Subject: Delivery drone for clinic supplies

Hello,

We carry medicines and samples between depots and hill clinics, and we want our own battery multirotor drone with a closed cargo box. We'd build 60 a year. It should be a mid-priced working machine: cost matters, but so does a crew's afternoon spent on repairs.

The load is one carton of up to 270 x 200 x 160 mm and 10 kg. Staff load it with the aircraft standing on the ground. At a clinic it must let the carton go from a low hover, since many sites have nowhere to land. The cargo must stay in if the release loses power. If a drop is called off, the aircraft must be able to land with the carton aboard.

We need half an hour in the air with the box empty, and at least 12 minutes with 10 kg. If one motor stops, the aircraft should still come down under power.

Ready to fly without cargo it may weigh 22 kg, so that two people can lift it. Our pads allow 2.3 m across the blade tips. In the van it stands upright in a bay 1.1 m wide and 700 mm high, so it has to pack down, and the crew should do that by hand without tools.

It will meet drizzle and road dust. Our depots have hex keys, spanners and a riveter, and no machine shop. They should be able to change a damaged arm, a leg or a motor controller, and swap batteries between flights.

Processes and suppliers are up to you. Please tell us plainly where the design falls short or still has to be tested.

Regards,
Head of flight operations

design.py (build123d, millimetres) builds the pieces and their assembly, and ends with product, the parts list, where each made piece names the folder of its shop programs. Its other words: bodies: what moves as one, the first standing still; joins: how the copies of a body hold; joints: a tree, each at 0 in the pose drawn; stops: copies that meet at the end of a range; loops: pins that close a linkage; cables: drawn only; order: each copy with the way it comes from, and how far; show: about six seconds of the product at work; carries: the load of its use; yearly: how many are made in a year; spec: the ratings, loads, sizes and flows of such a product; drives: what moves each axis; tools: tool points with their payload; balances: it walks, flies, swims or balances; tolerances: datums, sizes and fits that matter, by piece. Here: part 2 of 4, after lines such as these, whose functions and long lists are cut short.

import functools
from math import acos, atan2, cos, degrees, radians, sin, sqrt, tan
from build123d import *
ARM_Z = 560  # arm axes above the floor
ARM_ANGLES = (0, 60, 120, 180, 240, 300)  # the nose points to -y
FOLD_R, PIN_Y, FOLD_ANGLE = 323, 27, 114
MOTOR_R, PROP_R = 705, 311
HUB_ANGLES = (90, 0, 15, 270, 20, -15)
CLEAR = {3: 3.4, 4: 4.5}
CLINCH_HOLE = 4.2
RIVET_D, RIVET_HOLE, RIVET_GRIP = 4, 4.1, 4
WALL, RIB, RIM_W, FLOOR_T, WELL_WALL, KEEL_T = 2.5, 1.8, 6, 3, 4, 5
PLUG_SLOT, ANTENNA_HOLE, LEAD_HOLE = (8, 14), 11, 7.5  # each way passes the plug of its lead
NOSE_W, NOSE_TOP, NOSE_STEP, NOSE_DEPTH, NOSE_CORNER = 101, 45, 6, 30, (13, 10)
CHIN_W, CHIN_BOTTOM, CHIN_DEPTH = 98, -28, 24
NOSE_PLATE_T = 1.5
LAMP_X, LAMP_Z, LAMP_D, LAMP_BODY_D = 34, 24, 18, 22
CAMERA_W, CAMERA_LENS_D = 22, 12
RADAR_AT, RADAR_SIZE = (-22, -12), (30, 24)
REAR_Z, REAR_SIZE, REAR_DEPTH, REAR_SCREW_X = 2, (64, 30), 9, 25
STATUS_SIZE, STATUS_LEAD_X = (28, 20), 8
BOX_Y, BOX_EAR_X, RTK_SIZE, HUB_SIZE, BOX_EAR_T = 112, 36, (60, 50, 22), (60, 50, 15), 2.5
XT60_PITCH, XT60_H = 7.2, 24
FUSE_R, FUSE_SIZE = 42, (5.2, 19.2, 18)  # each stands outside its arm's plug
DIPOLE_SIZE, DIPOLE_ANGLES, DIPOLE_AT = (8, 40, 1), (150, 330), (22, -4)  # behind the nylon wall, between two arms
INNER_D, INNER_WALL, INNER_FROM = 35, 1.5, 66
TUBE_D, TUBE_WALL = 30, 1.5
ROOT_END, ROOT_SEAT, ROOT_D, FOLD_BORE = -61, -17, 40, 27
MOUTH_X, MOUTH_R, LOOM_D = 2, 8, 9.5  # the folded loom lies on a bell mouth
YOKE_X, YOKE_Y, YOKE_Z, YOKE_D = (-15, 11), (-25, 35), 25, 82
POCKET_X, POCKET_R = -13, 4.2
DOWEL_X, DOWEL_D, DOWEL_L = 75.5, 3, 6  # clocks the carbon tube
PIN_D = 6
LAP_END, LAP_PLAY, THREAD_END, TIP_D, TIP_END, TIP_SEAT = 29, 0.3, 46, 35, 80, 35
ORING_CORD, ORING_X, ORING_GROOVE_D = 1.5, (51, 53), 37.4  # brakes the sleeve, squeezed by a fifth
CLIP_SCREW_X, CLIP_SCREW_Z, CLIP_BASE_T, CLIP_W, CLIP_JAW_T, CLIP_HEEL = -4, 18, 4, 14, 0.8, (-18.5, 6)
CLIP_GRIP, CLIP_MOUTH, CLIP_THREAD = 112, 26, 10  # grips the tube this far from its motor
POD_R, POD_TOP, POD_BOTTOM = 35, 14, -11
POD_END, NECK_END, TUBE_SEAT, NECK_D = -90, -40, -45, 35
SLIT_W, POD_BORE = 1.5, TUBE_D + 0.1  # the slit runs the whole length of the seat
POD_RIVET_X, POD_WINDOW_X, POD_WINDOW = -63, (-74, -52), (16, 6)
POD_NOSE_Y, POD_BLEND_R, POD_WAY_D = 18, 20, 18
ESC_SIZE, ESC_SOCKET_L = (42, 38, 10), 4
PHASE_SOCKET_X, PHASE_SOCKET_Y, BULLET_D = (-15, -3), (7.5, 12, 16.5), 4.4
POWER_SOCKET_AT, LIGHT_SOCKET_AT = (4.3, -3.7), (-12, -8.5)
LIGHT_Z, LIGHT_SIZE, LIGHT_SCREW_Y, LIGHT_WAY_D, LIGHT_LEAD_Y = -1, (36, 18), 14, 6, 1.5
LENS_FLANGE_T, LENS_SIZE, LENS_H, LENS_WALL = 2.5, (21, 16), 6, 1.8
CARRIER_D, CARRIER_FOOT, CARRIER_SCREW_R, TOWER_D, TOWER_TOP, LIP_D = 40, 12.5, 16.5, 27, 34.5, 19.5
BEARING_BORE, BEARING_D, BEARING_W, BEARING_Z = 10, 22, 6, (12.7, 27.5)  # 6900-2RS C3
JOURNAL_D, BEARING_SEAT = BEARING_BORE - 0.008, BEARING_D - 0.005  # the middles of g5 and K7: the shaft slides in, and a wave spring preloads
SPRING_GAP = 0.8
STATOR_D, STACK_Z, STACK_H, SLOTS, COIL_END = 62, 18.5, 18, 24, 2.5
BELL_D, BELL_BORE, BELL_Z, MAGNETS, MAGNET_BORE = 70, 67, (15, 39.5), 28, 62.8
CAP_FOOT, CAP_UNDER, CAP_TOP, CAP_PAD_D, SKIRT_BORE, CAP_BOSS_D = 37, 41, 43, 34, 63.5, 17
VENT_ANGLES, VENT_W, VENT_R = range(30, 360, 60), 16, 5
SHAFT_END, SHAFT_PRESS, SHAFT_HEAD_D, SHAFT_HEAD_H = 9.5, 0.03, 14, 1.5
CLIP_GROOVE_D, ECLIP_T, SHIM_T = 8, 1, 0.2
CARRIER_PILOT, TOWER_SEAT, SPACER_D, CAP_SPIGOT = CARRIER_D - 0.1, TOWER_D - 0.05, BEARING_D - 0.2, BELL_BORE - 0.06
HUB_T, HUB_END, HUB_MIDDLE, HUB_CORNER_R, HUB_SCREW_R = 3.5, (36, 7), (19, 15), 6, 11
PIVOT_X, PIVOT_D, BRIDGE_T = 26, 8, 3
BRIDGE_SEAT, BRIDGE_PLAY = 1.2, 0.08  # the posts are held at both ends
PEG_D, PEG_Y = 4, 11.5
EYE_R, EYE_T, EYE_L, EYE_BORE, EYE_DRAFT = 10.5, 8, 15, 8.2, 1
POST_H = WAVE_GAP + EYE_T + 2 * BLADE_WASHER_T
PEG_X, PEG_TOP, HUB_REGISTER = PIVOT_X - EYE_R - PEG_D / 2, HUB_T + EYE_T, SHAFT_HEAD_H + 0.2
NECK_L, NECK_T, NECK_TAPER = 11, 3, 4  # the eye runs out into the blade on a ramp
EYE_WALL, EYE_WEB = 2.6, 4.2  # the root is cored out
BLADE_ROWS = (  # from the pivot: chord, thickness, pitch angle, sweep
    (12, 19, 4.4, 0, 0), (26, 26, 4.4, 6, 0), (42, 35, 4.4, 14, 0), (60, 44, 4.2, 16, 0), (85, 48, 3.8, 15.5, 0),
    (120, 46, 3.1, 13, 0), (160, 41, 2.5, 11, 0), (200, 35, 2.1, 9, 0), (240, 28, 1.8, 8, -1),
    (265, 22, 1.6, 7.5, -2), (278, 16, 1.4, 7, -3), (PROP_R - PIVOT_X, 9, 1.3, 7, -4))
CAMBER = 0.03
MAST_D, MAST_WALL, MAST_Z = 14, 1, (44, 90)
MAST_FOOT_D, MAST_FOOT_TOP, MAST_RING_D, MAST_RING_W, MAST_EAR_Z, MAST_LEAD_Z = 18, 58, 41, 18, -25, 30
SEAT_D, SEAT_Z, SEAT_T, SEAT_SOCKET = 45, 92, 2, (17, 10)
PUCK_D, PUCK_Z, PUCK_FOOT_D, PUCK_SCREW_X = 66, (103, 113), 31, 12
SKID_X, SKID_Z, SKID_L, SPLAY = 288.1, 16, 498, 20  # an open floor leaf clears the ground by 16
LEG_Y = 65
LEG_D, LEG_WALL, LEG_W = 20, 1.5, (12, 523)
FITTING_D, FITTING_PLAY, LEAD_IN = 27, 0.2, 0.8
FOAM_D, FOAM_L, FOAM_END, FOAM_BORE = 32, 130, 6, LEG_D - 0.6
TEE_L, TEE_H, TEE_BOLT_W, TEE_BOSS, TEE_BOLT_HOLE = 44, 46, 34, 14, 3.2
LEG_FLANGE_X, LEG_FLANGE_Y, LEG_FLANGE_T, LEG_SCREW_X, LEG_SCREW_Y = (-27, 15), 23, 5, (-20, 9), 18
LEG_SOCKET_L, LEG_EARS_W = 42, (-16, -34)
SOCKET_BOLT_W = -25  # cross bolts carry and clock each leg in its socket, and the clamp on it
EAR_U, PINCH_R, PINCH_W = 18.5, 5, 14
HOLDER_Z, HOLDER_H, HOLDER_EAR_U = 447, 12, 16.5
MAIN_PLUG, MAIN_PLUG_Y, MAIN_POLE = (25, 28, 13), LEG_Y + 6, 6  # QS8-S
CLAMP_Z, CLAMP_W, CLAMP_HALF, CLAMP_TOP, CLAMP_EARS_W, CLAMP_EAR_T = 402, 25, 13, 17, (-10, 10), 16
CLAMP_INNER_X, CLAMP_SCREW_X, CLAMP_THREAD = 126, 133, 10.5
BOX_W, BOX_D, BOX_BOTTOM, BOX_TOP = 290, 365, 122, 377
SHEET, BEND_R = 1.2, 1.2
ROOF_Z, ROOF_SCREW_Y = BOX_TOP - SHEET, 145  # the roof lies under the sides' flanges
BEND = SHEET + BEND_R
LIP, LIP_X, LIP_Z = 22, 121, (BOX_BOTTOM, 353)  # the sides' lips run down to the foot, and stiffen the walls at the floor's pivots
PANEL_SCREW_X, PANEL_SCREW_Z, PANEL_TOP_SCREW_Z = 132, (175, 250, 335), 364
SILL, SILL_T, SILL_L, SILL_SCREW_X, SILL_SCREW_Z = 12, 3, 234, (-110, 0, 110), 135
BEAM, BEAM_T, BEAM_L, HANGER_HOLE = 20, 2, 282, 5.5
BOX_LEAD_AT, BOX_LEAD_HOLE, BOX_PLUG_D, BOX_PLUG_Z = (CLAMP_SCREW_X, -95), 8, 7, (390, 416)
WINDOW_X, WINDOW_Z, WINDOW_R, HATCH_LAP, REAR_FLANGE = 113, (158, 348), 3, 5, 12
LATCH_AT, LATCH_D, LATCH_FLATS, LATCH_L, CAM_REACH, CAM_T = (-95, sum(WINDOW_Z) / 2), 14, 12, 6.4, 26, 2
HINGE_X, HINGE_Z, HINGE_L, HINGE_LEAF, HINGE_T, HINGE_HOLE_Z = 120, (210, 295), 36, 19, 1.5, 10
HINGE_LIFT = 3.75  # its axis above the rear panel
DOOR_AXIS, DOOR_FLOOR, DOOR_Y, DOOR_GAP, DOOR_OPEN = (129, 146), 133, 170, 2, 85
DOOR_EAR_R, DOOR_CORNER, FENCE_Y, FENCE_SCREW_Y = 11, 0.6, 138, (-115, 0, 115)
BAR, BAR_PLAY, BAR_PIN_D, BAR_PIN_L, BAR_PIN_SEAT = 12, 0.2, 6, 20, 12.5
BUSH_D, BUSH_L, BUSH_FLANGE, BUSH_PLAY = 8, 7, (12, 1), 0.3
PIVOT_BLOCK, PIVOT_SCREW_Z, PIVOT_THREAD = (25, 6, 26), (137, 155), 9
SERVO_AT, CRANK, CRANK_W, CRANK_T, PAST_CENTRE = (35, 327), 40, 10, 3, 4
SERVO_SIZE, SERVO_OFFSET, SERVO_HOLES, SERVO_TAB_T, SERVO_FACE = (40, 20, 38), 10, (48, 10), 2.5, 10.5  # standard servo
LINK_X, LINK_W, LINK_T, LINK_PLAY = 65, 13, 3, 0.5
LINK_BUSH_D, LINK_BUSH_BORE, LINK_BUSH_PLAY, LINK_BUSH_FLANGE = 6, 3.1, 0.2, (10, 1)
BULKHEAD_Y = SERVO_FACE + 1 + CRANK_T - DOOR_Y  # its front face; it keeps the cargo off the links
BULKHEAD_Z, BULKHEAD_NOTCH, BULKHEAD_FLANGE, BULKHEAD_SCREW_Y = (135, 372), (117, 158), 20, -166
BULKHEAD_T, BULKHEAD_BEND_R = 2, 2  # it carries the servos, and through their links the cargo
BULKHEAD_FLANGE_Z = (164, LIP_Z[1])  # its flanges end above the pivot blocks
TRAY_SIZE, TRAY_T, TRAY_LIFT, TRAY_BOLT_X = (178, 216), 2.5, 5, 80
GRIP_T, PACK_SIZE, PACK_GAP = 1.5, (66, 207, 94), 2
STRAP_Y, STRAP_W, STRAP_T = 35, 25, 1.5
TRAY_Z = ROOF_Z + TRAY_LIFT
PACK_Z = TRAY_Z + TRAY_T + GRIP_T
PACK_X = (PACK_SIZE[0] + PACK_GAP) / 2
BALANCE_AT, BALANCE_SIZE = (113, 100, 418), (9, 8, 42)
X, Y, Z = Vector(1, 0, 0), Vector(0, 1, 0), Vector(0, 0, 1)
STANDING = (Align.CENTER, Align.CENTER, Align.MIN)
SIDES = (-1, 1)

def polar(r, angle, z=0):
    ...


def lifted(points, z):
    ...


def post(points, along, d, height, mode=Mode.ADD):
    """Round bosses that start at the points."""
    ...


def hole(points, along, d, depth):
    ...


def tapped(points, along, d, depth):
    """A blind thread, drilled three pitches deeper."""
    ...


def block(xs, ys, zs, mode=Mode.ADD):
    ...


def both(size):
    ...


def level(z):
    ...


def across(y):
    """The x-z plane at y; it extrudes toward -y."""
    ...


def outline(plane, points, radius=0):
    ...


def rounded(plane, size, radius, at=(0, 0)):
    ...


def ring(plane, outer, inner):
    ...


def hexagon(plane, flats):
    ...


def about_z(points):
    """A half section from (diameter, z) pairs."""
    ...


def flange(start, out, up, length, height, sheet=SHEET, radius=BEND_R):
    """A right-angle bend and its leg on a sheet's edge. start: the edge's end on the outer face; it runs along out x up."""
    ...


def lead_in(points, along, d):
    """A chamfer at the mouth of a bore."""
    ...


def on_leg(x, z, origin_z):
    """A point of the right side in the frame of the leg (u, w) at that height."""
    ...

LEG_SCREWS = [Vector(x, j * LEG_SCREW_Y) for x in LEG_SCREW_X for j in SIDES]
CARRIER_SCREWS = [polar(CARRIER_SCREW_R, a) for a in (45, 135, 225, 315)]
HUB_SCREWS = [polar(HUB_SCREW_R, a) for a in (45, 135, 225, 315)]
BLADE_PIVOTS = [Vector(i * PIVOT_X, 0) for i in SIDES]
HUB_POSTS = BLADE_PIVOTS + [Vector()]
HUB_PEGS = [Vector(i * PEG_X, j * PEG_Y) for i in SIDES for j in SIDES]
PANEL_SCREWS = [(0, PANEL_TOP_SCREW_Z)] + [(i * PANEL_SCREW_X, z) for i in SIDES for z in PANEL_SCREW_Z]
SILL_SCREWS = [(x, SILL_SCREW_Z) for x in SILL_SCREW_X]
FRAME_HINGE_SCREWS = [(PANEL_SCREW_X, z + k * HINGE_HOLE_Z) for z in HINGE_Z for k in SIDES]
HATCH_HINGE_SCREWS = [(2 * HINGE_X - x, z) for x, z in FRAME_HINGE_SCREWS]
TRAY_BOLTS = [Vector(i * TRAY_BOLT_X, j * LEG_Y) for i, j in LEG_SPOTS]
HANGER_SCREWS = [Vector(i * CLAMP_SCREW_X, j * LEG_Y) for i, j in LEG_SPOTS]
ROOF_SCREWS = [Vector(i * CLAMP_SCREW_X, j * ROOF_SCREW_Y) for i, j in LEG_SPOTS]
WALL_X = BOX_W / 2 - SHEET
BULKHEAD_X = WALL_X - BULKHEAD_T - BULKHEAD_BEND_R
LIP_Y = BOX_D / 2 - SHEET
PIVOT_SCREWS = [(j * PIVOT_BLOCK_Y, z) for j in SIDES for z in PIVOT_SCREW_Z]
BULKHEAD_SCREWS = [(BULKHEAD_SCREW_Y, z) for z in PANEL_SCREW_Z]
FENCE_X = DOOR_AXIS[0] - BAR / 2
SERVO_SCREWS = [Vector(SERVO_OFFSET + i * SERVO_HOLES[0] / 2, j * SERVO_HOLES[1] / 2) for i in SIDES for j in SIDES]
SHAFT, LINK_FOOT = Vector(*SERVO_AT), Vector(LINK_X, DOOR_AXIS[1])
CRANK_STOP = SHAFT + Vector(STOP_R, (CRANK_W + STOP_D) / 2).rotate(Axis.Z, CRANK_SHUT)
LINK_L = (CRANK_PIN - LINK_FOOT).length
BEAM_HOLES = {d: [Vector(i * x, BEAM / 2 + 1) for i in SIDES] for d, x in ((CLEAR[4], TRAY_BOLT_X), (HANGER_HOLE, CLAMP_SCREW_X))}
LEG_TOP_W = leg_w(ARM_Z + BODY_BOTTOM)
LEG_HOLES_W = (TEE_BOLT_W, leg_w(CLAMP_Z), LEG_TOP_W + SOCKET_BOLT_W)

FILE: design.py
def lens_form():
    with BuildPart() as form:
        extrude(rounded(Plane.XY, (LIGHT_SIZE[0], LIGHT_SIZE[1]), 3), LENS_FLANGE_T, taper=2)
        extrude(rounded(level(LENS_FLANGE_T), LENS_SIZE, 4), LENS_H - LENS_FLANGE_T, taper=5)
        fillet(form.edges().group_by(Axis.Z)[-1], 2)
        fillet(form.edges().group_by(Axis.Z)[2].filter_by(lambda e: abs(e.center().Y) < LENS_SIZE[1] / 2 + 0.01 and abs(e.center().X) < LENS_SIZE[0] / 2 + 0.01), 0.6)
    return form.part


def lens_room():
    with BuildPart() as room:
        extrude(rounded(Plane.XY, [v - 2 * LENS_WALL for v in LENS_SIZE], 2.5), LENS_H - LENS_WALL, taper=3)
        fillet(room.edges().group_by(Axis.Z)[-1], 0.8)
        post([(i * LIGHT_SCREW_Y, 0, 0) for i in SIDES], Z, CLEAR[3], LENS_FLANGE_T)
    return room.part


def make_light_lens():
    with BuildPart() as part:
        add(lens_form())
        add(lens_room(), mode=Mode.SUBTRACT)
    return part.part


BEARING_TOP = BEARING_Z[1] + BEARING_W
BOSS_FOOT = BEARING_TOP + SPRING_GAP
SPACER_Z = (BEARING_Z[0] + BEARING_W, BEARING_Z[1])
GROOVE_Z = (BEARING_Z[0] - SHIM_T - ECLIP_T - 0.05, BEARING_Z[0] - SHIM_T)


def make_stator_carrier():
    pilot, tower = CARRIER_PILOT, TOWER_SEAT
    with BuildPart() as part:
        revolve(about_z([(BEARING_D + 0.6, CARRIER_FOOT), (pilot - 0.6, CARRIER_FOOT), (pilot, CARRIER_FOOT + 0.3), (pilot, STACK_Z), (tower, STACK_Z),
                         (tower, TOWER_TOP - 0.5), (tower - 1, TOWER_TOP), (LIP_D, TOWER_TOP), (LIP_D, BEARING_TOP), (BEARING_SEAT, BEARING_TOP),
                         (BEARING_SEAT, CARRIER_FOOT + 0.3)]), Axis.Z)
        hole([p + Z * CARRIER_FOOT for p in CARRIER_SCREWS], Z, 3, STACK_Z - CARRIER_FOOT)
    return part.part


def make_bearing_spacer():
    with BuildPart() as part:
        extrude(ring(level(SPACER_Z[0]), SPACER_D, LIP_D), SPACER_Z[1] - SPACER_Z[0])
    return part.part


def cap_hollow():
    """The room over the windings, and the vents that open from it through the skirt."""
    with BuildSketch() as hollow:
        Circle(SKIRT_BORE / 2)
        Circle(CAP_PAD_D / 2, mode=Mode.SUBTRACT)
        with PolarLocations((SKIRT_BORE + CAP_PAD_D) / 4 - VENT_R, len(VENT_ANGLES), VENT_ANGLES[0]):
            RectangleRounded(BELL_D / 2, VENT_W, VENT_R, align=(Align.MIN, Align.CENTER))
    return hollow.sketch


def make_bell_cap():
    spigot = CAP_SPIGOT
    with BuildPart() as part:
        revolve(about_z([(BEARING_BORE, BOSS_FOOT), (CAP_BOSS_D, BOSS_FOOT), (CAP_BOSS_D, CAP_FOOT), (spigot - 0.6, CAP_FOOT), (spigot, CAP_FOOT + 0.3),
                         (spigot, BELL_Z[1]), (BELL_D, BELL_Z[1]), (BELL_D, CAP_TOP - 1), (BELL_D - 2, CAP_TOP), (BEARING_BORE + 1, CAP_TOP),
                         (BEARING_BORE, CAP_TOP - 0.5)]), Axis.Z)
        extrude(level(CAP_FOOT) * cap_hollow(), CAP_UNDER - CAP_FOOT, mode=Mode.SUBTRACT)
        hole([p + Z * CAP_FOOT for p in HUB_SCREWS], Z, 3, CAP_TOP - CAP_FOOT)
    return part.part


def make_motor_shaft():
    d, seat, top = JOURNAL_D, BEARING_BORE + SHAFT_PRESS, CAP_TOP + SHAFT_HEAD_H
    with BuildPart() as part:
        revolve(about_z([(0, SHAFT_END), (d - 1, SHAFT_END), (d, SHAFT_END + 0.5), (d, GROOVE_Z[0]), (CLIP_GROOVE_D, GROOVE_Z[0]), (CLIP_GROOVE_D, GROOVE_Z[1]),
                         (d, GROOVE_Z[1]), (d, BOSS_FOOT - 0.5), (seat, BOSS_FOOT), (seat, CAP_TOP), (SHAFT_HEAD_D - 0.1, CAP_TOP),
                         (SHAFT_HEAD_D - 0.1, top - 0.3), (SHAFT_HEAD_D - 0.7, top), (0, top)]), Axis.Z)
    return part.part


# ================================================================ propeller
def hub_plan():
    right = [(HUB_MIDDLE[0], -HUB_MIDDLE[1]), (HUB_END[0], -HUB_END[1]), HUB_END, HUB_MIDDLE]
    return outline(Plane.XY, right + [(-x, -y) for x, y in right], HUB_CORNER_R)


def make_propeller_hub():
    with BuildPart() as part:
        extrude(hub_plan(), HUB_T)
        post(HUB_POSTS, Z, PIVOT_D, HUB_T + POST_H + BRIDGE_SEAT)
        post(HUB_PEGS, Z, PEG_D, PEG_TOP)
        hole([(0, 0, 0)], Z, SHAFT_HEAD_D, HUB_REGISTER)
        hole(HUB_SCREWS, Z, CLEAR[3], HUB_T)
        hole(BLADE_PIVOTS, Z, 4, HUB_T + POST_H + BRIDGE_SEAT)
    return part.part


def bridge_plan():
    with BuildSketch() as plan:
        SlotCenterToCenter(2 * PIVOT_X, 2 * EYE_R + 1)
        with Locations(*BLADE_PIVOTS):
            Circle(CLEAR[4] / 2, mode=Mode.SUBTRACT)
    return plan.sketch


def make_hub_bridge():
    with BuildPart() as part:
        extrude(bridge_plan(), BRIDGE_T)
        hole(HUB_POSTS, Z, PIVOT_D + BRIDGE_PLAY, BRIDGE_SEAT)
    return part.part


def blade_point(row, u, side, hand):
    """A point of the aerofoil: u runs from -1 at the trailing edge to 1 at the leading edge; side 0 is the camber line."""
    x, chord, thick, pitch, sweep = row
    y = u * chord / 2
    camber = CAMBER * chord * (1 - u * u) * min(pitch / 7, 1)
    return Vector(x, hand * (y + sweep), y * tan(radians(pitch)) + camber + side * thick / 2 * (1 + 0.5 * u * u) * (1 + 0.1 * u))


def blade_section(row, hand):
    turns = [radians(270 + 22.5 * k) for k in range(16)]
    return Wire([Edge.make_spline([blade_point(row, cos(t), sin(t), hand) for t in turns], periodic=True, parameters=list(range(17)))])


def eye_plan(inset=0):
    r = EYE_R - inset
    with BuildSketch() as plan:
        Circle(r)
        Polygon((0, -r), (EYE_L, -r), (EYE_L + NECK_L, NECK_TAPER - r), (EYE_L + NECK_L, r - NECK_TAPER), (EYE_L, r), (0, r), align=None)
    return plan.sketch


@functools.cache
def blade(hand):
    """hand 1 turns anticlockwise seen from above."""
    with BuildPart() as part:
        for k in SIDES:
            extrude(eye_plan(), k * EYE_T / 2, taper=EYE_DRAFT)
        ramp = [(-2 * EYE_R, EYE_T / 2), (EYE_R, EYE_T / 2), (EYE_L + NECK_L, NECK_T / 2)]
        extrude(outline(Plane.XZ, ramp + [(x, -z) for x, z in reversed(ramp)]), 2 * EYE_R, both=True, mode=Mode.INTERSECT)
        for k in SIDES:
            with BuildSketch(level(k * EYE_WEB / 2)) as core:
                add(eye_plan(EYE_WALL))
                Circle(EYE_BORE / 2 + EYE_WALL, mode=Mode.SUBTRACT)
            extrude(core.sketch, k * EYE_T / 2, taper=-EYE_DRAFT, mode=Mode.SUBTRACT)
        add(Solid.make_loft([blade_section(row, hand) for row in BLADE_ROWS]))
        hole([(0, 0, -EYE_T)], Z, EYE_BORE, 2 * EYE_T)
    return part.part


def make_propeller_blade_ccw():
    return blade(1)


def make_propeller_blade_cw():
    with BuildPart() as part:
        add(blade(1))
        mirror(about=Plane.XZ, mode=Mode.REPLACE)
    return part.part


# ================================================================ mast
def make_mast_foot():
    with BuildPart() as part:
        post([(-MAST_RING_W / 2, 0, 0)], X, MAST_RING_D, MAST_RING_W)
        post([(0, 0, 0)], Z, MAST_FOOT_D - 0.2, MAST_FOOT_TOP)
        block(both(PINCH_R), both(PINCH_W / 2), (MAST_EAR_Z, 0))
        post([(0, -PINCH_W / 2, MAST_EAR_Z)], Y, 2 * PINCH_R, PINCH_W)
        hole([(-MAST_RING_W, 0, 0)], X, INNER_D + FITTING_PLAY, 2 * MAST_RING_W)
        block(both(MAST_RING_W), both(SLIT_W / 2), (2 * MAST_EAR_Z, 0), Mode.SUBTRACT)
        hole([(0, -PINCH_W, MAST_EAR_Z)], Y, CLEAR[4], 2 * PINCH_W)
        hole([(0, 0, MAST_Z[0])], Z, MAST_D + FITTING_PLAY, MAST_FOOT_TOP)
        hole([(0, 0, MAST_LEAD_Z - 4)], Z, ANTENNA_HOLE, MAST_FOOT_TOP)
        extrude(rounded(across(0), PLUG_SLOT, 2, (0, MAST_LEAD_Z + 3)), -MAST_FOOT_D, mode=Mode.SUBTRACT)
    return part.part


def make_mast():
    with BuildPart() as part:
        extrude(ring(level(MAST_Z[0]), MAST_D, MAST_D - 2 * MAST_WALL), MAST_Z[1] - MAST_Z[0])
    return part.part


def make_antenna_seat():
    d, h = SEAT_SOCKET
    with BuildPart() as part:
        revolve(about_z([(MAST_D + FITTING_PLAY, SEAT_Z - h), (d, SEAT_Z - h), (d, SEAT_Z), (SEAT_D, SEAT_Z), (SEAT_D, SEAT_Z + SEAT_T), (ANTENNA_HOLE, SEAT_Z + SEAT_T),
                         (ANTENNA_HOLE, MAST_Z[1]), (MAST_D + FITTING_PLAY, MAST_Z[1])]), Axis.Z)
        hole([(0, j * PUCK_SCREW_X, SEAT_Z) for j in SIDES], Z, CLEAR[3], SEAT_T)
    return part.part


# ================================================================ landing gear
def make_leg():
    with BuildPart() as part:
        extrude(ring(level(LEG_W[0]), LEG_D, LEG_D - 2 * LEG_WALL), LEG_W[1] - LEG_W[0])
        hole([(0, LEG_D, w) for w in LEG_HOLES_W], -Y, TEE_BOLT_HOLE, 2 * LEG_D)
    return part.part


def make_skid():
    with BuildPart() as part:
        extrude(ring(Plane.XZ, LEG_D, LEG_D - 2 * LEG_WALL), SKID_L / 2, both=True)
        hole([(LEG_D, j * LEG_Y, 0) for j in SIDES], -X, TEE_BOLT_HOLE, 2 * LEG_D)
    return part.part


def make_skid_sleeve():
    with BuildPart() as part:
        Cylinder(FOAM_D / 2, FOAM_L, align=STANDING)
        fillet(part.edges().group_by(Axis.Z)[-1], 3)
        hole([(0, 0, 0)], Z, FOAM_BORE, FOAM_L - FOAM_END)
    return part.part


def make_skid_tee():  # its bolts are pins in shear, with lock nuts that are only nipped up
    bore = LEG_D + FITTING_PLAY
    with BuildPart() as part:
        post([(0, -TEE_L / 2, 0)], Y, FITTING_D, TEE_L)
        post([(0, 0, 0)], Z, FITTING_D - 0.4, TEE_H)
        extrude(outline(Plane.YZ, [(-TEE_L / 2 + 1, 0), (TEE_L / 2 - 1, 0), (TEE_L / 2 - 1, 13), (12, 27), (-12, 27), (-TEE_L / 2 + 1, 13)]), 1.5, both=True)
        post([(-TEE_BOSS, 0, 0)], X, 8, 2 * TEE_BOSS)
        post([(0, -TEE_BOSS, TEE_BOLT_W)], Y, 8, 2 * TEE_BOSS)
        hole([(0, -TEE_L, 0)], Y, bore, 2 * TEE_L)
        hole([(0, 0, LEG_W[0])], Z, bore, TEE_H)
        lead_in([Z * TEE_H], -Z, bore)
        for j in SIDES:
            lead_in([Y * j * TEE_L / 2], Y * -j, bore)
        hole([(-TEE_L, 0, 0)], X, CLEAR[3], 2 * TEE_L)
        hole([(0, -TEE_L, TEE_BOLT_W)], Y, CLEAR[3], 2 * TEE_L)
    return part.part


def make_leg_socket():
    out, up = Vector(cos(radians(SPLAY)), 0, sin(radians(SPLAY))), Vector(-sin(radians(SPLAY)), 0, cos(radians(SPLAY)))
    leaning = Plane(Vector(), x_dir=out, z_dir=-Y)
    ears = [out * EAR_U + up * w for w in LEG_EARS_W]
    with BuildPart() as part:
        post([up * 10], -up, FITTING_D, LEG_SOCKET_L + 10)
        toe = out * (-FITTING_D / 2 + 1) - up * (LEG_SOCKET_L - 12)
        extrude(outline(Plane.XZ, [(LEG_FLANGE_X[0], 0), (0, 0), (toe.X, toe.Z), (LEG_FLANGE_X[0], -LEG_FLANGE_T)]), 2.5, both=True)
        split(bisect_by=Plane.XY, keep=Keep.BOTTOM)
        extrude(rounded(Plane.XY, (LEG_FLANGE_X[1] - LEG_FLANGE_X[0], 2 * LEG_FLANGE_Y), 5, (sum(LEG_FLANGE_X) / 2, 0)), -LEG_FLANGE_T)
        with BuildSketch(leaning):
            with Locations(*[(EAR_U - 4, w) for w in LEG_EARS_W]):
                SlotCenterToCenter(8, 2 * PINCH_R)
        extrude(amount=PINCH_W / 2, both=True)
        post([up * SOCKET_BOLT_W - Y * TEE_BOSS], Y, 8, 2 * TEE_BOSS)
        hole([up * (LEG_W[1] - LEG_TOP_W)], -up, LEG_D + FITTING_PLAY, LEG_SOCKET_L)
        lead_in([up * -LEG_SOCKET_L], up, LEG_D + FITTING_PLAY)
        hole([up * SOCKET_BOLT_W - Y * TEE_BOSS], Y, CLEAR[3], 2 * TEE_BOSS)
        extrude(outline(leaning, [(0, -9), (30, -9), (30, -LEG_SOCKET_L - 1), (0, -LEG_SOCKET_L - 1)]), SLIT_W / 2, both=True, mode=Mode.SUBTRACT)
        hole([p - Y * PINCH_W for p in ears], Y, CLEAR[4], 2 * PINCH_W)
        hole(LEG_SCREWS, -Z, CLEAR[4], LEG_FLANGE_T)
    return part.part


def make_plug_holder():
    w, length, h = MAIN_PLUG
    with BuildPart() as part:
        with Locations((0, 0, -HOLDER_H / 2)):
            Cylinder(FITTING_D / 2 - 1, HOLDER_H, align=STANDING)
        with BuildSketch(Plane.XZ):
            SlotCenterToCenter(2 * HOLDER_EAR_U, 2 * PINCH_R)
        extrude(amount=PINCH_W / 2, both=True)
        for i in SIDES:  # arms to the cradle
            block((i * (h / 2 + 0.3), i * (h / 2 + 3.3)), (PINCH_R, MAIN_PLUG_Y), both(HOLDER_H / 2))
        extrude(rounded(across(MAIN_PLUG_Y), (h + 6.6, w + 5), 3), length - 4)
        extrude(rounded(across(MAIN_PLUG_Y), (h + 0.4, w + 0.4), 1), length, mode=Mode.SUBTRACT)
        hole([(0, 0, -HOLDER_H)], Z, LEG_D + FITTING_PLAY, 2 * HOLDER_H)
        block((-2 * HOLDER_EAR_U, 0), both(SLIT_W / 2), both(HOLDER_H), Mode.SUBTRACT)
        hole([(i * HOLDER_EAR_U, -PINCH_W, 0) for i in SIDES], Y, CLEAR[4], 2 * PINCH_W)  # pinch screw, and an eye for cable ties
    return part.part


def clamp_profile(ears):
    heel = on_leg(CLAMP_INNER_X, BOX_TOP, CLAMP_Z)
    low = heel[1] - (-CLAMP_HALF - heel[0]) * tan(radians(SPLAY))
    crest = (heel[0] + (CLAMP_TOP - heel[1]) * tan(radians(SPLAY)), CLAMP_TOP)
    with BuildSketch() as profile:
        Polygon(heel, (-CLAMP_HALF, low), (CLAMP_HALF, low), (CLAMP_HALF, CLAMP_TOP), crest, align=None)
        fillet(profile.vertices().group_by(Axis.Y)[-1].sort_by(Axis.X)[0], 5)
        if ears:
            Polygon((0, low), (CLAMP_HALF, low), (EAR_U, CLAMP_EARS_W[0] - PINCH_R), (EAR_U, CLAMP_EARS_W[1] + PINCH_R), (CLAMP_HALF, CLAMP_TOP), (0, CLAMP_TOP), align=None)
            with Locations(*[(EAR_U, w) for w in CLAMP_EARS_W]):
                Circle(PINCH_R)
            fillet(profile.vertices().filter_by(lambda v: abs(v.X - EAR_U) < 0.01 and v.Y < CLAMP_EARS_W[1]), 4.2)
    return profile.sketch


CLAMP_FOOT = on_leg(CLAMP_SCREW_X, BOX_TOP, CLAMP_Z)
CLAMP_UP = Vector(sin(radians(SPLAY)), 0, cos(radians(SPLAY)))


def make_payload_clamp():
    with BuildPart() as part:
        extrude(Plane.XZ * clamp_profile(False), CLAMP_W / 2, both=True)
        extrude(Plane.XZ * clamp_profile(True), CLAMP_EAR_T / 2, both=True)
        hole([(0, 0, CLAMP_TOP)], -Z, LEG_D + FITTING_PLAY, 3 * CLAMP_TOP)
        lead_in([Z * CLAMP_TOP], -Z, LEG_D + FITTING_PLAY)
        hole([Y * -CLAMP_W], Y, TEE_BOLT_HOLE, 2 * CLAMP_W)
        block((0, 2 * EAR_U), both(SLIT_W / 2), both(2 * CLAMP_TOP), Mode.SUBTRACT)
        hole([(EAR_U, 0, w) for w in CLAMP_EARS_W], -Y, CLEAR[4], CLAMP_EAR_T)
        hole([(EAR_U, 0, w) for w in CLAMP_EARS_W], Y, 4, CLAMP_EAR_T)
        tapped([(CLAMP_FOOT[0], 0, CLAMP_FOOT[1])], CLAMP_UP, 4, CLAMP_THREAD)
    return part.part


# ================================================================ cargo box (built where it hangs)
def make_box_roof():
    y = LIP_Y - BEND
    with BuildPart() as part:
        block(both(BOX_W / 2 - BEND), both(y), (ROOF_Z - SHEET, ROOF_Z))
        for j in SIDES:
            flange((j * LIP_X, j * y, ROOF_Z), Y * j, -Z, 2 * LIP_X, LIP)
        hole([(0, -BOX_D, PANEL_TOP_SCREW_Z)], Y, CLINCH_HOLE, 2 * BOX_D)
        hole(lifted(TRAY_BOLTS, ROOF_Z), -Z, CLEAR[4], SHEET)
        hole(lifted(HANGER_SCREWS, ROOF_Z), -Z, HANGER_HOLE, SHEET)
        hole(lifted(ROOF_SCREWS, ROOF_Z), -Z, CLINCH_HOLE, SHEET)
        hole([(*BOX_LEAD_AT, ROOF_Z)], -Z, BOX_LEAD_HOLE, SHEET)
    return part.part


def box_side(i):
    """i is 1 on the right, where the hatch's hinges and the servos' lead are, and -1 on the left."""
    x, y = i * BOX_W / 2, LIP_Y - BEND
    with BuildPart() as part:
        block((x, x - i * SHEET), both(y), (BOX_BOTTOM, BOX_TOP - BEND))
        flange((x, i * y, BOX_TOP - BEND), Z, X * -i, 2 * y, LIP)
        for j in SIDES:
            flange((x, j * y, LIP_Z[i * j < 0]), Y * j, X * -i, LIP_Z[1] - LIP_Z[0], LIP)
        hole([(u, -BOX_D, z) for u, z in PANEL_SCREWS], Y, CLINCH_HOLE, 2 * BOX_D)
        hole([(u, 0, z) for u, z in FRAME_HINGE_SCREWS], Y, CLINCH_HOLE, BOX_D)
        hole(lifted(HANGER_SCREWS, BOX_TOP), -Z, HANGER_HOLE, SHEET)
        hole(lifted(ROOF_SCREWS, BOX_TOP), -Z, CLEAR[3], SHEET)
        hole([(x, u, z) for u, z in PIVOT_SCREWS + BULKHEAD_SCREWS], X * -i, CLEAR[3], SHEET)
        if i > 0:
            hole([(*BOX_LEAD_AT, BOX_TOP)], -Z, BOX_LEAD_HOLE, SHEET)
    return part.part


def make_box_left_side():
    return box_side(-1)


def make_box_right_side():
    return box_side(1)


def end_panel(bottom, screws):
    with BuildSketch() as panel:
        with Locations((0, (BOX_TOP + bottom) / 2)):
            Rectangle(BOX_W, BOX_TOP - bottom)
        fillet(panel.vertices().filter_by(lambda v: v.Y > PANEL_TOP_SCREW_Z or bottom == BOX_BOTTOM), BEND)
        with Locations(*PANEL_SCREWS, *screws):
            Circle(CLEAR[3] / 2 + 0.3, mode=Mode.SUBTRACT)
    return panel.sketch


def make_box_front():
    with BuildPart() as part:
        extrude(end_panel(BOX_BOTTOM, SILL_SCREWS), SHEET)
    return part.part


def rear_panel():
    with BuildSketch() as panel:
        add(end_panel(BOX_BOTTOM + BEND, FRAME_HINGE_SCREWS))
        with Locations((0, sum(WINDOW_Z) / 2)):
            RectangleRounded(2 * WINDOW_X, WINDOW_Z[1] - WINDOW_Z[0], WINDOW_R, mode=Mode.SUBTRACT)
    return panel.sketch


def make_box_rear():  # its foot is bent outward, and leaves no ledge in the chute
    with BuildPart() as part:
        extrude(rear_panel(), SHEET)
        flange((-BOX_W / 2, BOX_BOTTOM + BEND, SHEET), -Y, -Z, BOX_W, REAR_FLANGE)
    return part.part


def double_d(d, flats):
    with BuildSketch() as section:
        Circle(d / 2)
        Rectangle(d, flats, mode=Mode.INTERSECT)
    return section.sketch


def make_loading_hatch():
    latch_hole = Pos(*LATCH_AT) * double_d(LATCH_D + 0.2, LATCH_FLATS + 0.2)
    with BuildPart() as part:
        with BuildSketch():
            with Locations((0, sum(WINDOW_Z) / 2)):
                RectangleRounded(2 * (WINDOW_X + HATCH_LAP) - 4, WINDOW_Z[1] - WINDOW_Z[0] + 2 * HATCH_LAP, 10)
            add(latch_hole, mode=Mode.SUBTRACT)
            with Locations(*HATCH_HINGE_SCREWS):
                Circle(CLINCH_HOLE / 2, mode=Mode.SUBTRACT)
        extrude(amount=SHEET)
    return part.part


def make_box_sill():  # a flat bar on the foot of the front panel, ahead of the links
    with BuildPart() as part:
        Box(SILL_L, SILL_T, SILL)
        hole([(x, -SILL_T, 0) for x in SILL_SCREW_X], Y, 3, 2 * SILL_T)
    return part.part


def make_box_beam():
    with BuildPart() as part:
        extrude(outline(Plane.YZ, [(0, 0), (BEAM, 0), (BEAM, BEAM_T), (BEAM_T, BEAM_T), (BEAM_T, BEAM), (0, BEAM)]), BEAM_L / 2, both=True)
        for d, points in BEAM_HOLES.items():
            hole(points, Z, d, BEAM_T)
    return part.part


# ================================================================ drop floor (built where its right half hangs), all
LEAF_X, LEAF_Y = (DOOR_GAP / 2 + BEND, FENCE_X - BEND), DOOR_Y - BEND
LEAF_UNDER, RIM_TOP, FENCE_TOP = DOOR_FLOOR - SHEET, DOOR_AXIS[1] + DOOR_EAR_R, DOOR_AXIS[1] + BAR / 2


def door_ear():
    """The part of a leaf's rim that reaches back round the bar."""
    x, z = DOOR_AXIS
    with BuildSketch() as ear:
        with Locations((x, z)):
            Circle(DOOR_EAR_R)
            Rectangle(x - LEAF_X[1] + DOOR_EAR_R, 2 * DOOR_EAR_R, align=(Align.MAX, Align.CENTER))
            Rectangle(BAR + BAR_PLAY, BAR + BAR_PLAY, mode=Mode.SUBTRACT)
    return ear.sketch


def make_floor_leaf():
    """Its free edge is bent down, out of the parcel's way."""
    (x0, x1), y = LEAF_X, LEAF_Y
    with BuildPart() as part:
        block(LEAF_X, both(y), (LEAF_UNDER, DOOR_FLOOR))
        flange((x0, y - DOOR_CORNER, DOOR_FLOOR), -X, -Z, 2 * (y - DOOR_CORNER), DOOR_FLOOR - BOX_BOTTOM)
        flange((x1, FENCE_Y, LEAF_UNDER), X, Z, 2 * FENCE_Y, FENCE_TOP - LEAF_UNDER)
        for j in SIDES:
            flange((x0 + DOOR_CORNER if j > 0 else x1, j * y, LEAF_UNDER), Y * j, Z, x1 - x0 - DOOR_CORNER, RIM_TOP - LEAF_UNDER)
            extrude(across(j * (DOOR_Y - SHEET / 2)) * door_ear(), SHEET / 2, both=True)
        hole([(LINK_X, -DOOR_Y, DOOR_AXIS[1])], Y, CLINCH_HOLE, 2 * DOOR_Y)
        hole([(FENCE_X, u, DOOR_AXIS[1]) for u in FENCE_SCREW_Y], -X, CLEAR[3], SHEET)
    return part.part


def make_leaf_bar():
    """It carries the link's moment from the front rim to the rear one."""
    with BuildPart() as part:
        Box(BAR, 2 * DOOR_Y, BAR)
        hole([(-BAR / 2, y, 0) for y in FENCE_SCREW_Y], X, 3, BAR)
        for j in SIDES:
            hole([Y * j * DOOR_Y], Y * -j, BAR_PIN_D, BAR_PIN_SEAT + 1)
    return part.part


def make_door_pivot_block():
    w, thick, h = PIVOT_BLOCK
    with BuildPart() as part:
        block((WALL_X - w, WALL_X), both(thick / 2), [DOOR_AXIS[1] + z for z in both(h / 2)])
        hole([(DOOR_AXIS[0], -thick / 2, DOOR_AXIS[1])], Y, BUSH_D, thick)
        tapped([(WALL_X, 0, z) for z in PIVOT_SCREW_Z], -X, 3, PIVOT_THREAD)
    return part.part

def bulkhead_face():
    (low, high), (notch_x, notch_z), x = BULKHEAD_Z, BULKHEAD_NOTCH, BULKHEAD_X
    half = [(notch_x, low), (notch_x, notch_z), (x, notch_z), (x, high)]
    with BuildSketch() as face:
        Polygon(*half, *[(-u, z) for u, z in reversed(half)], align=None)
        for i in SIDES:
            with Locations((i * (SHAFT.X + SERVO_OFFSET), SHAFT.Y)):
                RectangleRounded(SERVO_SIZE[0] + 0.6, SERVO_SIZE[1] + 0.6, 1, mode=Mode.SUBTRACT)
            with Locations(*[(i * (SHAFT.X + p.X), SHAFT.Y + p.Y) for p in SERVO_SCREWS]):
                Circle(CLEAR[3] / 2, mode=Mode.SUBTRACT)
            with Locations((i * CRANK_STOP.X, CRANK_STOP.Y)):
                Circle(CLEAR[3] / 2, mode=Mode.SUBTRACT)
    return face.sketch


def make_box_bulkhead():
    rear = BULKHEAD_Y + BULKHEAD_T
    with BuildPart() as part:
        extrude(across(rear) * bulkhead_face(), BULKHEAD_T)
        for i in SIDES:
            flange((i * BULKHEAD_X, rear, BULKHEAD_FLANGE_Z[i > 0]), X * i, -Y, BULKHEAD_FLANGE_Z[1] - BULKHEAD_FLANGE_Z[0], BULKHEAD_FLANGE, BULKHEAD_T, BULKHEAD_BEND_R)
        hole([(-BOX_W, y, z) for y, z in BULKHEAD_SCREWS], X, CLINCH_HOLE, 2 * BOX_W)
    return part.part


def make_floor_link():
    with BuildPart() as part:
        with BuildSketch():
            SlotCenterPoint((LINK_L / 2, 0), (0, 0), LINK_W)
            with Locations((0, 0), (LINK_L, 0)):
                Circle((LINK_BUSH_D + LINK_BUSH_PLAY) / 2, mode=Mode.SUBTRACT)
        extrude(amount=LINK_T)
    return part.part


LINK_BUSH_L = LINK_T + 2 * LINK_PLAY


def make_link_bush():
    d, t = LINK_BUSH_FLANGE
    with BuildPart() as part:
        revolve(about_z([(LINK_BUSH_BORE, 0), (LINK_BUSH_D - 0.6, 0), (LINK_BUSH_D, 0.3), (LINK_BUSH_D, LINK_BUSH_L), (d, LINK_BUSH_L), (d, LINK_BUSH_L + t),
                         (LINK_BUSH_BORE, LINK_BUSH_L + t)]), Axis.Z)
    return part.part


# ================================================================ packs
def tray_windows():
    with BuildSketch() as windows:
        with GridLocations(2 * PACK_X, 68, 2, 3):
            RectangleRounded(46, 52, 8)
    return windows.sketch


def make_battery_tray():
    with BuildPart() as part:
        with BuildSketch():
            RectangleRounded(*TRAY_SIZE, 10)
            add(tray_windows(), mode=Mode.SUBTRACT)
            with Locations(*TRAY_BOLTS):
                Circle(CLEAR[4] / 2, mode=Mode.SUBTRACT)
            with GridLocations(2 * PACK_X + PACK_SIZE[0] + 2, 2 * STRAP_Y, 2, 2):
                SlotCenterToCenter(STRAP_W + 1, 4, rotation=90, mode=Mode.SUBTRACT)
        extrude(amount=TRAY_T)
    return part.part


def make_battery_mat():
    with BuildPart() as part:
        with BuildSketch():
            RectangleRounded(2 * PACK_X + PACK_SIZE[0] - 4, PACK_SIZE[1], 6)
            add(tray_windows(), mode=Mode.SUBTRACT)
        extrude(amount=GRIP_T)
    return part.part


# ================================================================ bought parts
HEADS = {3: (5.5, 3, 2.5), 4: (7, 4, 3)}  # ISO 4762: across, high, key
BUTTONS = {3: (5.7, 1.65, 2), 4: (7.6, 2.2, 2.5)}  # ISO 7380
NUTS = {3: (5.5, 2.4, 4), 4: (7, 3.2, 5), 5: (8, 4.7, 6.2)}  # ISO 10511: flats, hexagon, in all


def cap_screw(d, length):
    head, high, key = HEADS[d]
    with BuildPart() as part:
        revolve(about_z([(0, -length), (0.77 * d, -length), (d, 0.12 * d - length), (d, 0), (head, 0), (head, 0.9 * high), (0.9 * head, high), (0, high)]), Axis.Z)
        extrude(hexagon(level(high), key), -0.55 * high, mode=Mode.SUBTRACT)
    return part.part


def button_screw(d, length):
    head, high, key = BUTTONS[d]
    with BuildPart() as part:
        revolve(about_z([(0, -length), (0.77 * d, -length), (d, 0.12 * d - length), (d, 0), (head, 0), (head, 0.15 * high), (0.9 * head, 0.4 * high),
                         (0.45 * head, high), (0, high)]), Axis.Z)
        extrude(hexagon(level(high), key), -0.6 * high, mode=Mode.SUBTRACT)
    return part.part


def tapping_screw():
    with BuildPart() as part:
        revolve(about_z([(0, -9.5), (0.6, -9.5), (2.9, -7.2), (2.9, 0), (5.5, 0), (5.5, 1.4), (3.6, 2.4), (0, 2.4)]), Axis.Z)
        for xs, ys in ((both(1.4), both(0.3)), (both(0.3), both(1.4))):
            block(xs, ys, (1.1, 2.4), Mode.SUBTRACT)
    return part.part


def lock_nut(d):
    flats, body, high = NUTS[d]
    with BuildPart() as part:
        extrude(hexagon(Plane.XY, flats), body)
        revolve(about_z([(0, body), (0.94 * flats, body), (0.8 * flats, high), (0, high)]), Axis.Z)
        hole([(0, 0, 0)], Z, d, high)
    return part.part


def bush(outer, inner, z0, z1):
    with BuildPart() as part:
        extrude(ring(level(z0), outer, inner), z1 - z0)
    return part.part


def turned(points):
    with BuildPart() as part:
        revolve(about_z(points), Axis.Z)
    return part.part


def make_clinch_nut():
    return turned([(3, -0.9), (CLINCH_HOLE, -0.9), (CLINCH_HOLE, 0), (6.3, 0), (6.3, 1.5), (3, 1.5)])


def make_blind_rivet():  # ISO 15983, as set
    shank = RIVET_GRIP + 0.2
    return turned([(0, -shank - 3), (RIVET_D, -shank - 3), (1.4 * RIVET_D, -shank - 1.2), (1.4 * RIVET_D, -shank - 0.1), (RIVET_D, -shank), (RIVET_D, 0),
                   (2 * RIVET_D, 0), (2 * RIVET_D, 0.3), (1.2 * RIVET_D, 1.2), (2.2, 1.3), (2.2, 0), (0, 0)])


def dowel(d, length):
    return turned([(0, 0), (0.8 * d, 0), (d, 0.1 * d), (d, length - 0.1 * d), (0.8 * d, length), (0, length)])


def make_fold_pin():  # ISO 7379, 6 x 50
    length = 2 * YOKE_Z
    with BuildPart() as part:
        revolve(about_z([(0, -length - 9.5), (4, -length - 9.5), (5, -length - 9), (5, 0.1 - length), (PIN_D - 0.04, 0.1 - length), (PIN_D - 0.04, 0),
                         (10, 0), (10, 4), (9, 4.5), (0, 4.5)]), Axis.Z)
        extrude(hexagon(level(4.5), 3), -2.5, mode=Mode.SUBTRACT)
    return part.part


def bearing_ring(outer):
    """The row of balls is drawn with the outer ring, and runs in the inner ring's race"""
    with BuildPart() as part:
        extrude(ring(Plane.XY, BEARING_D, 14.4) if outer else ring(Plane.XY, 13.8, BEARING_BORE), BEARING_W)
        with Locations((0, 0, BEARING_W / 2)):
            Torus((BEARING_D + BEARING_BORE) / 4, 1.6 if outer else 1.64, mode=Mode.ADD if outer else Mode.SUBTRACT)
    return part.part


def make_e_clip():
    with BuildPart() as part:
        extrude(ring(Plane.XY, 16, CLIP_GROOVE_D), ECLIP_T)
        extrude(outline(Plane.XY, [(0, -3.4), (9, -4.2), (9, 4.2), (0, 3.4)]), ECLIP_T, mode=Mode.SUBTRACT)
    return part.part


def make_grommet(bore, seat, wall):
    return turned([(bore, -1.5), (seat + 4, -1.5), (seat + 4, 0), (seat, 0), (seat, wall), (seat + 4, wall), (seat + 4, wall + 1.5), (bore, wall + 1.5)])


def cable_bush(bore, seat):
    return turned([(bore, -1), (seat + 3, -1), (seat + 3, 0), (seat + 0.4, 0), (seat + 0.4, WALL), (bore, WALL)])


def make_pivot_bush():
    (d, t), bore = BUSH_FLANGE, BAR_PIN_D + 0.05
    return turned([(bore, 0), (d, 0), (d, t), (BUSH_D + 0.04, t), (BUSH_D + 0.04, BUSH_L), (bore, BUSH_L)])


def make_o_ring():
    with BuildPart() as part:
        Torus((TIP_D + ORING_CORD) / 2, ORING_CORD / 2)
    return part.part


def make_pod_bush():
    return turned([(POD_WAY_D - 2, -1.5), (POD_WAY_D + 6, -1.5), (POD_WAY_D + 6, 0), (POD_WAY_D + 0.5, 0), (POD_WAY_D + 0.5, 14), (POD_WAY_D - 2, 14)])


def make_fold_bush():  # grips the loom, and keeps rain out of the inner arm
    flange_d, deep = INNER_D - 2 * INNER_WALL - 0.5, POCKET_X - ROOT_SEAT - 0.5
    return turned([(LOOM_D, -1.5), (flange_d, -1.5), (flange_d, 0), (FOLD_BORE + 0.5, 0), (FOLD_BORE + 0.5, deep), (LOOM_D + 4, deep), (LOOM_D, deep - 2)])


def make_stowage_clip():  # spring tool clip for 30 mm
    r, t, (heel, half) = TUBE_D / 2, CLIP_JAW_T, CLIP_HEEL
    catch, mouth = sqrt(r**2 - (CLIP_MOUTH / 2) ** 2), CLIP_MOUTH / 2
    with BuildPart() as part:
        with BuildSketch():
            Circle(r + t)
            Polygon((heel, -half), (0, -half), (0, half), (heel, half), align=None)
            Polygon((catch, -mouth - t), (15, -r - 2 - t), (15, r + 2 + t), (catch, mouth + t), align=None)
            Circle(r, mode=Mode.SUBTRACT)
            Polygon((heel + t, t - half), (0, t - half), (0, half - t), (heel + t, half - t), align=None, mode=Mode.SUBTRACT)
            Polygon((catch, -mouth), (15, -r - 2), (20, 0), (15, r + 2), (catch, mouth), align=None, mode=Mode.SUBTRACT)
        extrude(amount=CLIP_W / 2, both=True)
        hole([(heel, 0, 0)], X, CLEAR[3], t)
    return part.part


def make_arm_tube():
    with BuildPart() as part:
        extrude(ring(Plane.YZ.offset(TIP_SEAT), TUBE_D, TUBE_D - 2 * TUBE_WALL), MOTOR_R + TUBE_SEAT - FOLD_R - TIP_SEAT)
        hole([X * DOWEL_X], Y, DOWEL_D + 0.05, TUBE_D)  # both are drilled in one jig, and set the rotor upright
        hole([X * (MOTOR_R - FOLD_R + POD_RIVET_X)], Z, RIVET_HOLE, TUBE_D)
    return part.part


def make_stator():
    r = STATOR_D / 2
    with BuildPart() as part:
        with BuildSketch(level(STACK_Z)):
            Circle(r)
            Circle(r - 1.2, mode=Mode.SUBTRACT)
            with PolarLocations(r, SLOTS, 180 / SLOTS):
                Rectangle(4, 1.6, mode=Mode.SUBTRACT)
            with PolarLocations(r - 7, SLOTS):
                Rectangle(12.4, 2.6)
            Circle(19)
            Circle(TOWER_D / 2, mode=Mode.SUBTRACT)
        extrude(amount=STACK_H)
        with BuildSketch(level(STACK_Z - COIL_END)):  # the coils
            with PolarLocations(r - 6, SLOTS):
                Trapezoid(6.6, 8.6, 83.5, rotation=90)
        extrude(amount=STACK_H + 2 * COIL_END, clean=False)
    return part.part


def make_magnet_ring():
    with BuildPart() as part:
        with BuildSketch(level(STACK_Z)):
            Circle(BELL_BORE / 2 + 0.5)
            Circle(MAGNET_BORE / 2, mode=Mode.SUBTRACT)
            with PolarLocations(MAGNET_BORE / 2, MAGNETS):
                Rectangle(BELL_BORE - MAGNET_BORE + 2, 1.4, mode=Mode.SUBTRACT)
        extrude(amount=STACK_H)
        extrude(ring(level(BELL_Z[0]), BELL_D, BELL_BORE), BELL_Z[1] - BELL_Z[0])
    return part.part


def make_speed_controller():
    length, w, h = ESC_SIZE
    with BuildPart() as part:
        extrude(rounded(Plane.XY, (length, w), 4), h)
        post([(PHASE_SOCKET_X[0], y, h + 2) for y in PHASE_SOCKET_Y], X, BULLET_D, PHASE_SOCKET_X[1] - PHASE_SOCKET_X[0])  # sockets, with the leads' plugs in them
        y, z = POWER_SOCKET_AT
        post([(-length / 2, j * y, z - POD_BOTTOM) for j in SIDES], -X, 5, ESC_SOCKET_L)
        block((-length / 2 - ESC_SOCKET_L, -length / 2), both(1.4), [z - POD_BOTTOM + v for v in both(2.5)])
        y, z = LIGHT_SOCKET_AT
        block((length / 2, length / 2 + 2), (y - 2, y + 2), [z - POD_BOTTOM + v for v in both(1.5)])
    return part.part


def cased(size, ports):
    """A cased module with plugs in its sockets. ports: (side, place along it, width)."""
    w, length, h = size
    with BuildPart() as part:
        extrude(rounded(Plane.XY, (w, length), 3), h)
        chamfer(part.edges().group_by(Axis.Z)[-1], 0.8)
        for side, at, wide in ports:
            if side.X:
                block((side.X * w / 2, side.X * (w / 2 + PLUG_L)), (at - wide / 2, at + wide / 2), (PLUG_Z - 3, PLUG_Z + 3))
            else:
                block((at - wide / 2, at + wide / 2), (side.Y * length / 2, side.Y * (length / 2 + PLUG_L)), (PLUG_Z - 3, PLUG_Z + 3))
    return part.part


PLUG_L, PLUG_Z = 3, 8


def eared(size, ports):
    with BuildPart() as part:
        add(cased(size, ports))
        with BuildSketch():
            SlotCenterToCenter(2 * BOX_EAR_X, 10)
            with Locations(*[(i * BOX_EAR_X, 0) for i in SIDES]):
                Circle(CLEAR[3] / 2, mode=Mode.SUBTRACT)
        extrude(amount=BOX_EAR_T)
    return part.part


def make_antenna():
    foot = SEAT_Z + SEAT_T
    with BuildPart() as part:
        revolve(about_z([(0, foot), (PUCK_FOOT_D, foot), (PUCK_FOOT_D + 2, foot + 4), (PUCK_D - 10, PUCK_Z[0]), (PUCK_D, PUCK_Z[0] + 1),
                         (PUCK_D, PUCK_Z[1] - 2), (PUCK_D - 4, PUCK_Z[1]), (0, PUCK_Z[1])]), Axis.Z)
        hole([(0, j * PUCK_SCREW_X, foot) for j in SIDES], Z, 3, 6)
    return part.part


NOSE_ROOM = NOSE_DEPTH - WALL - NOSE_PLATE_T


def make_lamp():
    return turned([(0, 0), (LAMP_BODY_D, 0), (LAMP_BODY_D, NOSE_ROOM), (LAMP_D, NOSE_ROOM), (LAMP_D, NOSE_ROOM + 2), (LAMP_D - 6, NOSE_ROOM + 3), (0, NOSE_ROOM + 3)])


def make_camera():
    with BuildPart() as part:
        extrude(rounded(Plane.XY, (CAMERA_W, CAMERA_W), 2), NOSE_ROOM)
        revolve(about_z([(0, NOSE_ROOM), (CAMERA_LENS_D, NOSE_ROOM), (CAMERA_LENS_D, NOSE_ROOM + 4), (9, NOSE_ROOM + 4), (6, NOSE_ROOM + 3), (0, NOSE_ROOM + 3.4)]), Axis.Z)
    return part.part


def make_radar():
    with BuildPart() as part:
        extrude(rounded(Plane.XY, RADAR_SIZE, 2), CHIN_DEPTH - WALL - NOSE_PLATE_T)
    return part.part


def make_status_light():
    with BuildPart() as part:
        extrude(rounded(Plane.XY, STATUS_SIZE, 2), REAR_DEPTH - 2)
        extrude(rounded(Plane.XY, [v - 4 for v in STATUS_SIZE], 2), REAR_DEPTH + 1)
    return part.part


def make_arm_plug():  # XT60, plugged together; its bevelled end is the minus pole
    with BuildPart() as part:
        extrude(outline(Plane.XY, [(4, 8), (-4, 8), (-4, -5), (-1.5, -8), (1.5, -8), (4, -5)]), XT60_H)
    return part.part


def make_arm_fuse():  # drawn with its clips
    with BuildPart() as part:
        extrude(rounded(Plane.XY, FUSE_SIZE[:2], 1), FUSE_SIZE[2])
    return part.part


def make_radio_antenna():
    with BuildPart() as part:
        extrude(rounded(Plane.XY, DIPOLE_SIZE, 1), DIPOLE_SIZE[2])
    return part.part


def make_main_socket():  # QS8-S
    w, length, h = MAIN_PLUG
    with BuildPart() as part:
        extrude(rounded(Plane.XZ, (h, w), 2), length)
        extrude(rounded(Plane.XZ, (h - 3, w - 3), 1.5), 10, mode=Mode.SUBTRACT)
    return part.part


def make_pack_plug():  # QS8-S
    w, length, h = MAIN_PLUG
    with BuildPart() as part:
        extrude(rounded(Plane.XZ, (h, w), 2), -length + 4)
        extrude(rounded(Plane.XZ, (h - 2.94, w - 2.94), 1.5), 9.5)  # grips in its socket
    return part.part


def make_pack():
    w, length, h = PACK_SIZE
    with BuildPart() as part:
        extrude(rounded(Plane.XZ, (w, h), 6, (0, h / 2)), length / 2, both=True)
        chamfer(part.faces().filter_by(Axis.Y).edges(), 2)
        for j in SIDES:  # sunk panels of the end caps
            extrude(rounded(across(j * length / 2), (w - 18, h - 22), 15, (0, h / 2)), 3, both=True, mode=Mode.SUBTRACT)
    return part.part


def make_strap():
    w, h = 2 * PACK_X + PACK_SIZE[0], PACK_Z + PACK_SIZE[2] - TRAY_Z
    with BuildPart() as part:
        with BuildSketch(Plane.XZ) as loop:
            Rectangle(w, h, align=(Align.CENTER, Align.MIN))
            fillet(loop.vertices().group_by(Axis.Y)[-1], 6)
            inner = loop.sketch_local
            offset(amount=STRAP_T)
            add(inner, mode=Mode.SUBTRACT)
        extrude(amount=STRAP_W / 2, both=True)
    return part.part


def make_balance_plug():
    with BuildPart() as part:
        extrude(rounded(Plane.XY, BALANCE_SIZE, 1), BALANCE_SIZE[2])
    return part.part


def make_servo():
    """About its shaft, with the seat of its tabs at z = 0."""
    length, w, h = SERVO_SIZE
    with BuildPart() as part:
        extrude(rounded(level(SERVO_FACE), (length, w), 1.5, (SERVO_OFFSET, 0)), -h)
        extrude(rounded(Plane.XY, (SERVO_HOLES[0] + 7, w - 1), 2, (SERVO_OFFSET, 0)), SERVO_TAB_T)
        hole(SERVO_SCREWS, Z, CLEAR[3], SERVO_TAB_T)
        hole([Z * SERVO_FACE], -Z, 6.1, 6)
    return part.part


def make_servo_crank():  # on the servo's splined shaft
    with BuildPart() as part:
        with BuildSketch(level(SERVO_FACE + 1)):
            Circle(7)
            SlotCenterPoint((CRANK / 2, 0), (CRANK, 0), CRANK_W)
        extrude(amount=CRANK_T)
        post([Z * (SERVO_FACE - 6)], Z, 6, 7)
        hole([(CRANK, 0, SERVO_FACE + 1)], Z, 3, CRANK_T)
    return part.part


def hinge_leaf(side, lift, knuckles):
    """One leaf of the hatch's butt hinge, about the hinge's axis; the panel lies toward -y."""
    with BuildPart() as part:
        block((side * 3.9, side * HINGE_LEAF), (lift - HINGE_LIFT, lift - HINGE_LIFT + HINGE_T), both(HINGE_L / 2))
        for z0, z1 in knuckles:
            block((0, side * 4), (lift - HINGE_LIFT + 0.5, lift - HINGE_LIFT + HINGE_T), (z0, z1))
            post([(0, 0, z0)], Z, 7, z1 - z0)
        if side > 0:
            post([(0, 0, -HINGE_L / 2)], Z, 3, HINGE_L)
        else:
            hole([(0, 0, -HINGE_L / 2)], Z, 3.1, HINGE_L)
        hole([(side * (PANEL_SCREW_X - HINGE_X), -HINGE_LIFT, k * HINGE_HOLE_Z) for k in SIDES], Y, CLEAR[3], 4)
    return part.part


def sector(plane, inner, start, end):
    """Of the ring at the end of the latch's housing."""
    with BuildSketch(plane) as sketch:
        Polygon((0, 0), *[tuple(polar(LATCH_D, a))[:2] for a in (start, (start + end) / 2, end)], align=None)
        Circle(inner / 2, mode=Mode.SUBTRACT)
        Circle(LATCH_D / 2, mode=Mode.INTERSECT)
    return sketch.sketch


def make_latch_housing():
    """z = 0 is the hatch's outer face."""
    with BuildPart() as part:
        revolve(about_z([(0, 0), (20, 0), (20, 2), (18, 3), (0, 3)]), Axis.Z)
        extrude(double_d(LATCH_D, LATCH_FLATS), 0.2 - LATCH_L)
        extrude(sector(level(0.2 - LATCH_L), 10, -15, 15), -CAM_T)  # stops the cam at both ends
        hole([Z * 3], -Z, 7.1, LATCH_L + 3)
    return part.part


def make_latch_knob():
    with BuildPart() as part:
        revolve(about_z([(0, -LATCH_L), (7, -LATCH_L), (7, 3), (17, 3), (17, 6), (14, 8), (0, 8)]), Axis.Z)
        extrude(rounded(Plane.XZ, (32, 16), 5, (0, 13)), 2.5, both=True)
        block(both(2.3), both(2.3), (0.2 - LATCH_L - CAM_T, -LATCH_L))
        hole([Z * (-LATCH_L - CAM_T)], Z, 3, 8)
    return part.part


def make_latch_nut():
    with BuildPart() as part:
        extrude(hexagon(level(-SHEET), 17), -2.5)
        hole([Z * -SHEET], -Z, LATCH_D, 2.5)
    return part.part


def make_latch_cam():
    """Cranked, to draw the hatch against the rear panel."""
    face = [(0, -LATCH_L), (-11, -LATCH_L), (-15, -2 * SHEET), (3 - CAM_REACH, -2 * SHEET), (-CAM_REACH, -2 * SHEET - 0.8)]
    with BuildPart() as part:
        extrude(outline(Plane.XZ, face + [(x, z - CAM_T) for x, z in reversed(face)]), 6, both=True)
        post([Z * -LATCH_L], -Z, LATCH_D, CAM_T)
        extrude(sector(level(-LATCH_L), 9.6, -105, 15), -CAM_T, mode=Mode.SUBTRACT)
        block(both(2.35), both(2.35), (-LATCH_L - CAM_T, -LATCH_L), Mode.SUBTRACT)
    return part.part


# ================================================================ places
def facing(points, along, frame=Location()):
    """Places for screws, nuts and inserts whose +z points along that way."""
    return [frame * Plane(Vector(p), z_dir=along).location for p in points]


def each(frames, places):
    return [frame * place for frame in frames for place in places]


HULL = Pos(0, 0, ARM_Z)
ARMS = [HULL * Rot(0, 0, a) for a in ARM_ANGLES]
FOLDS = [arm * Pos(FOLD_R, 0, 0) for arm in ARMS]
PODS = [arm * Pos(MOTOR_R, 0, 0) for arm in ARMS]
ROTORS = [pod * Rot(0, 0, hub - a) for pod, hub, a in zip(PODS, HUB_ANGLES, ARM_ANGLES)]
BRIDGE_Z = CAP_TOP + HUB_T + POST_H
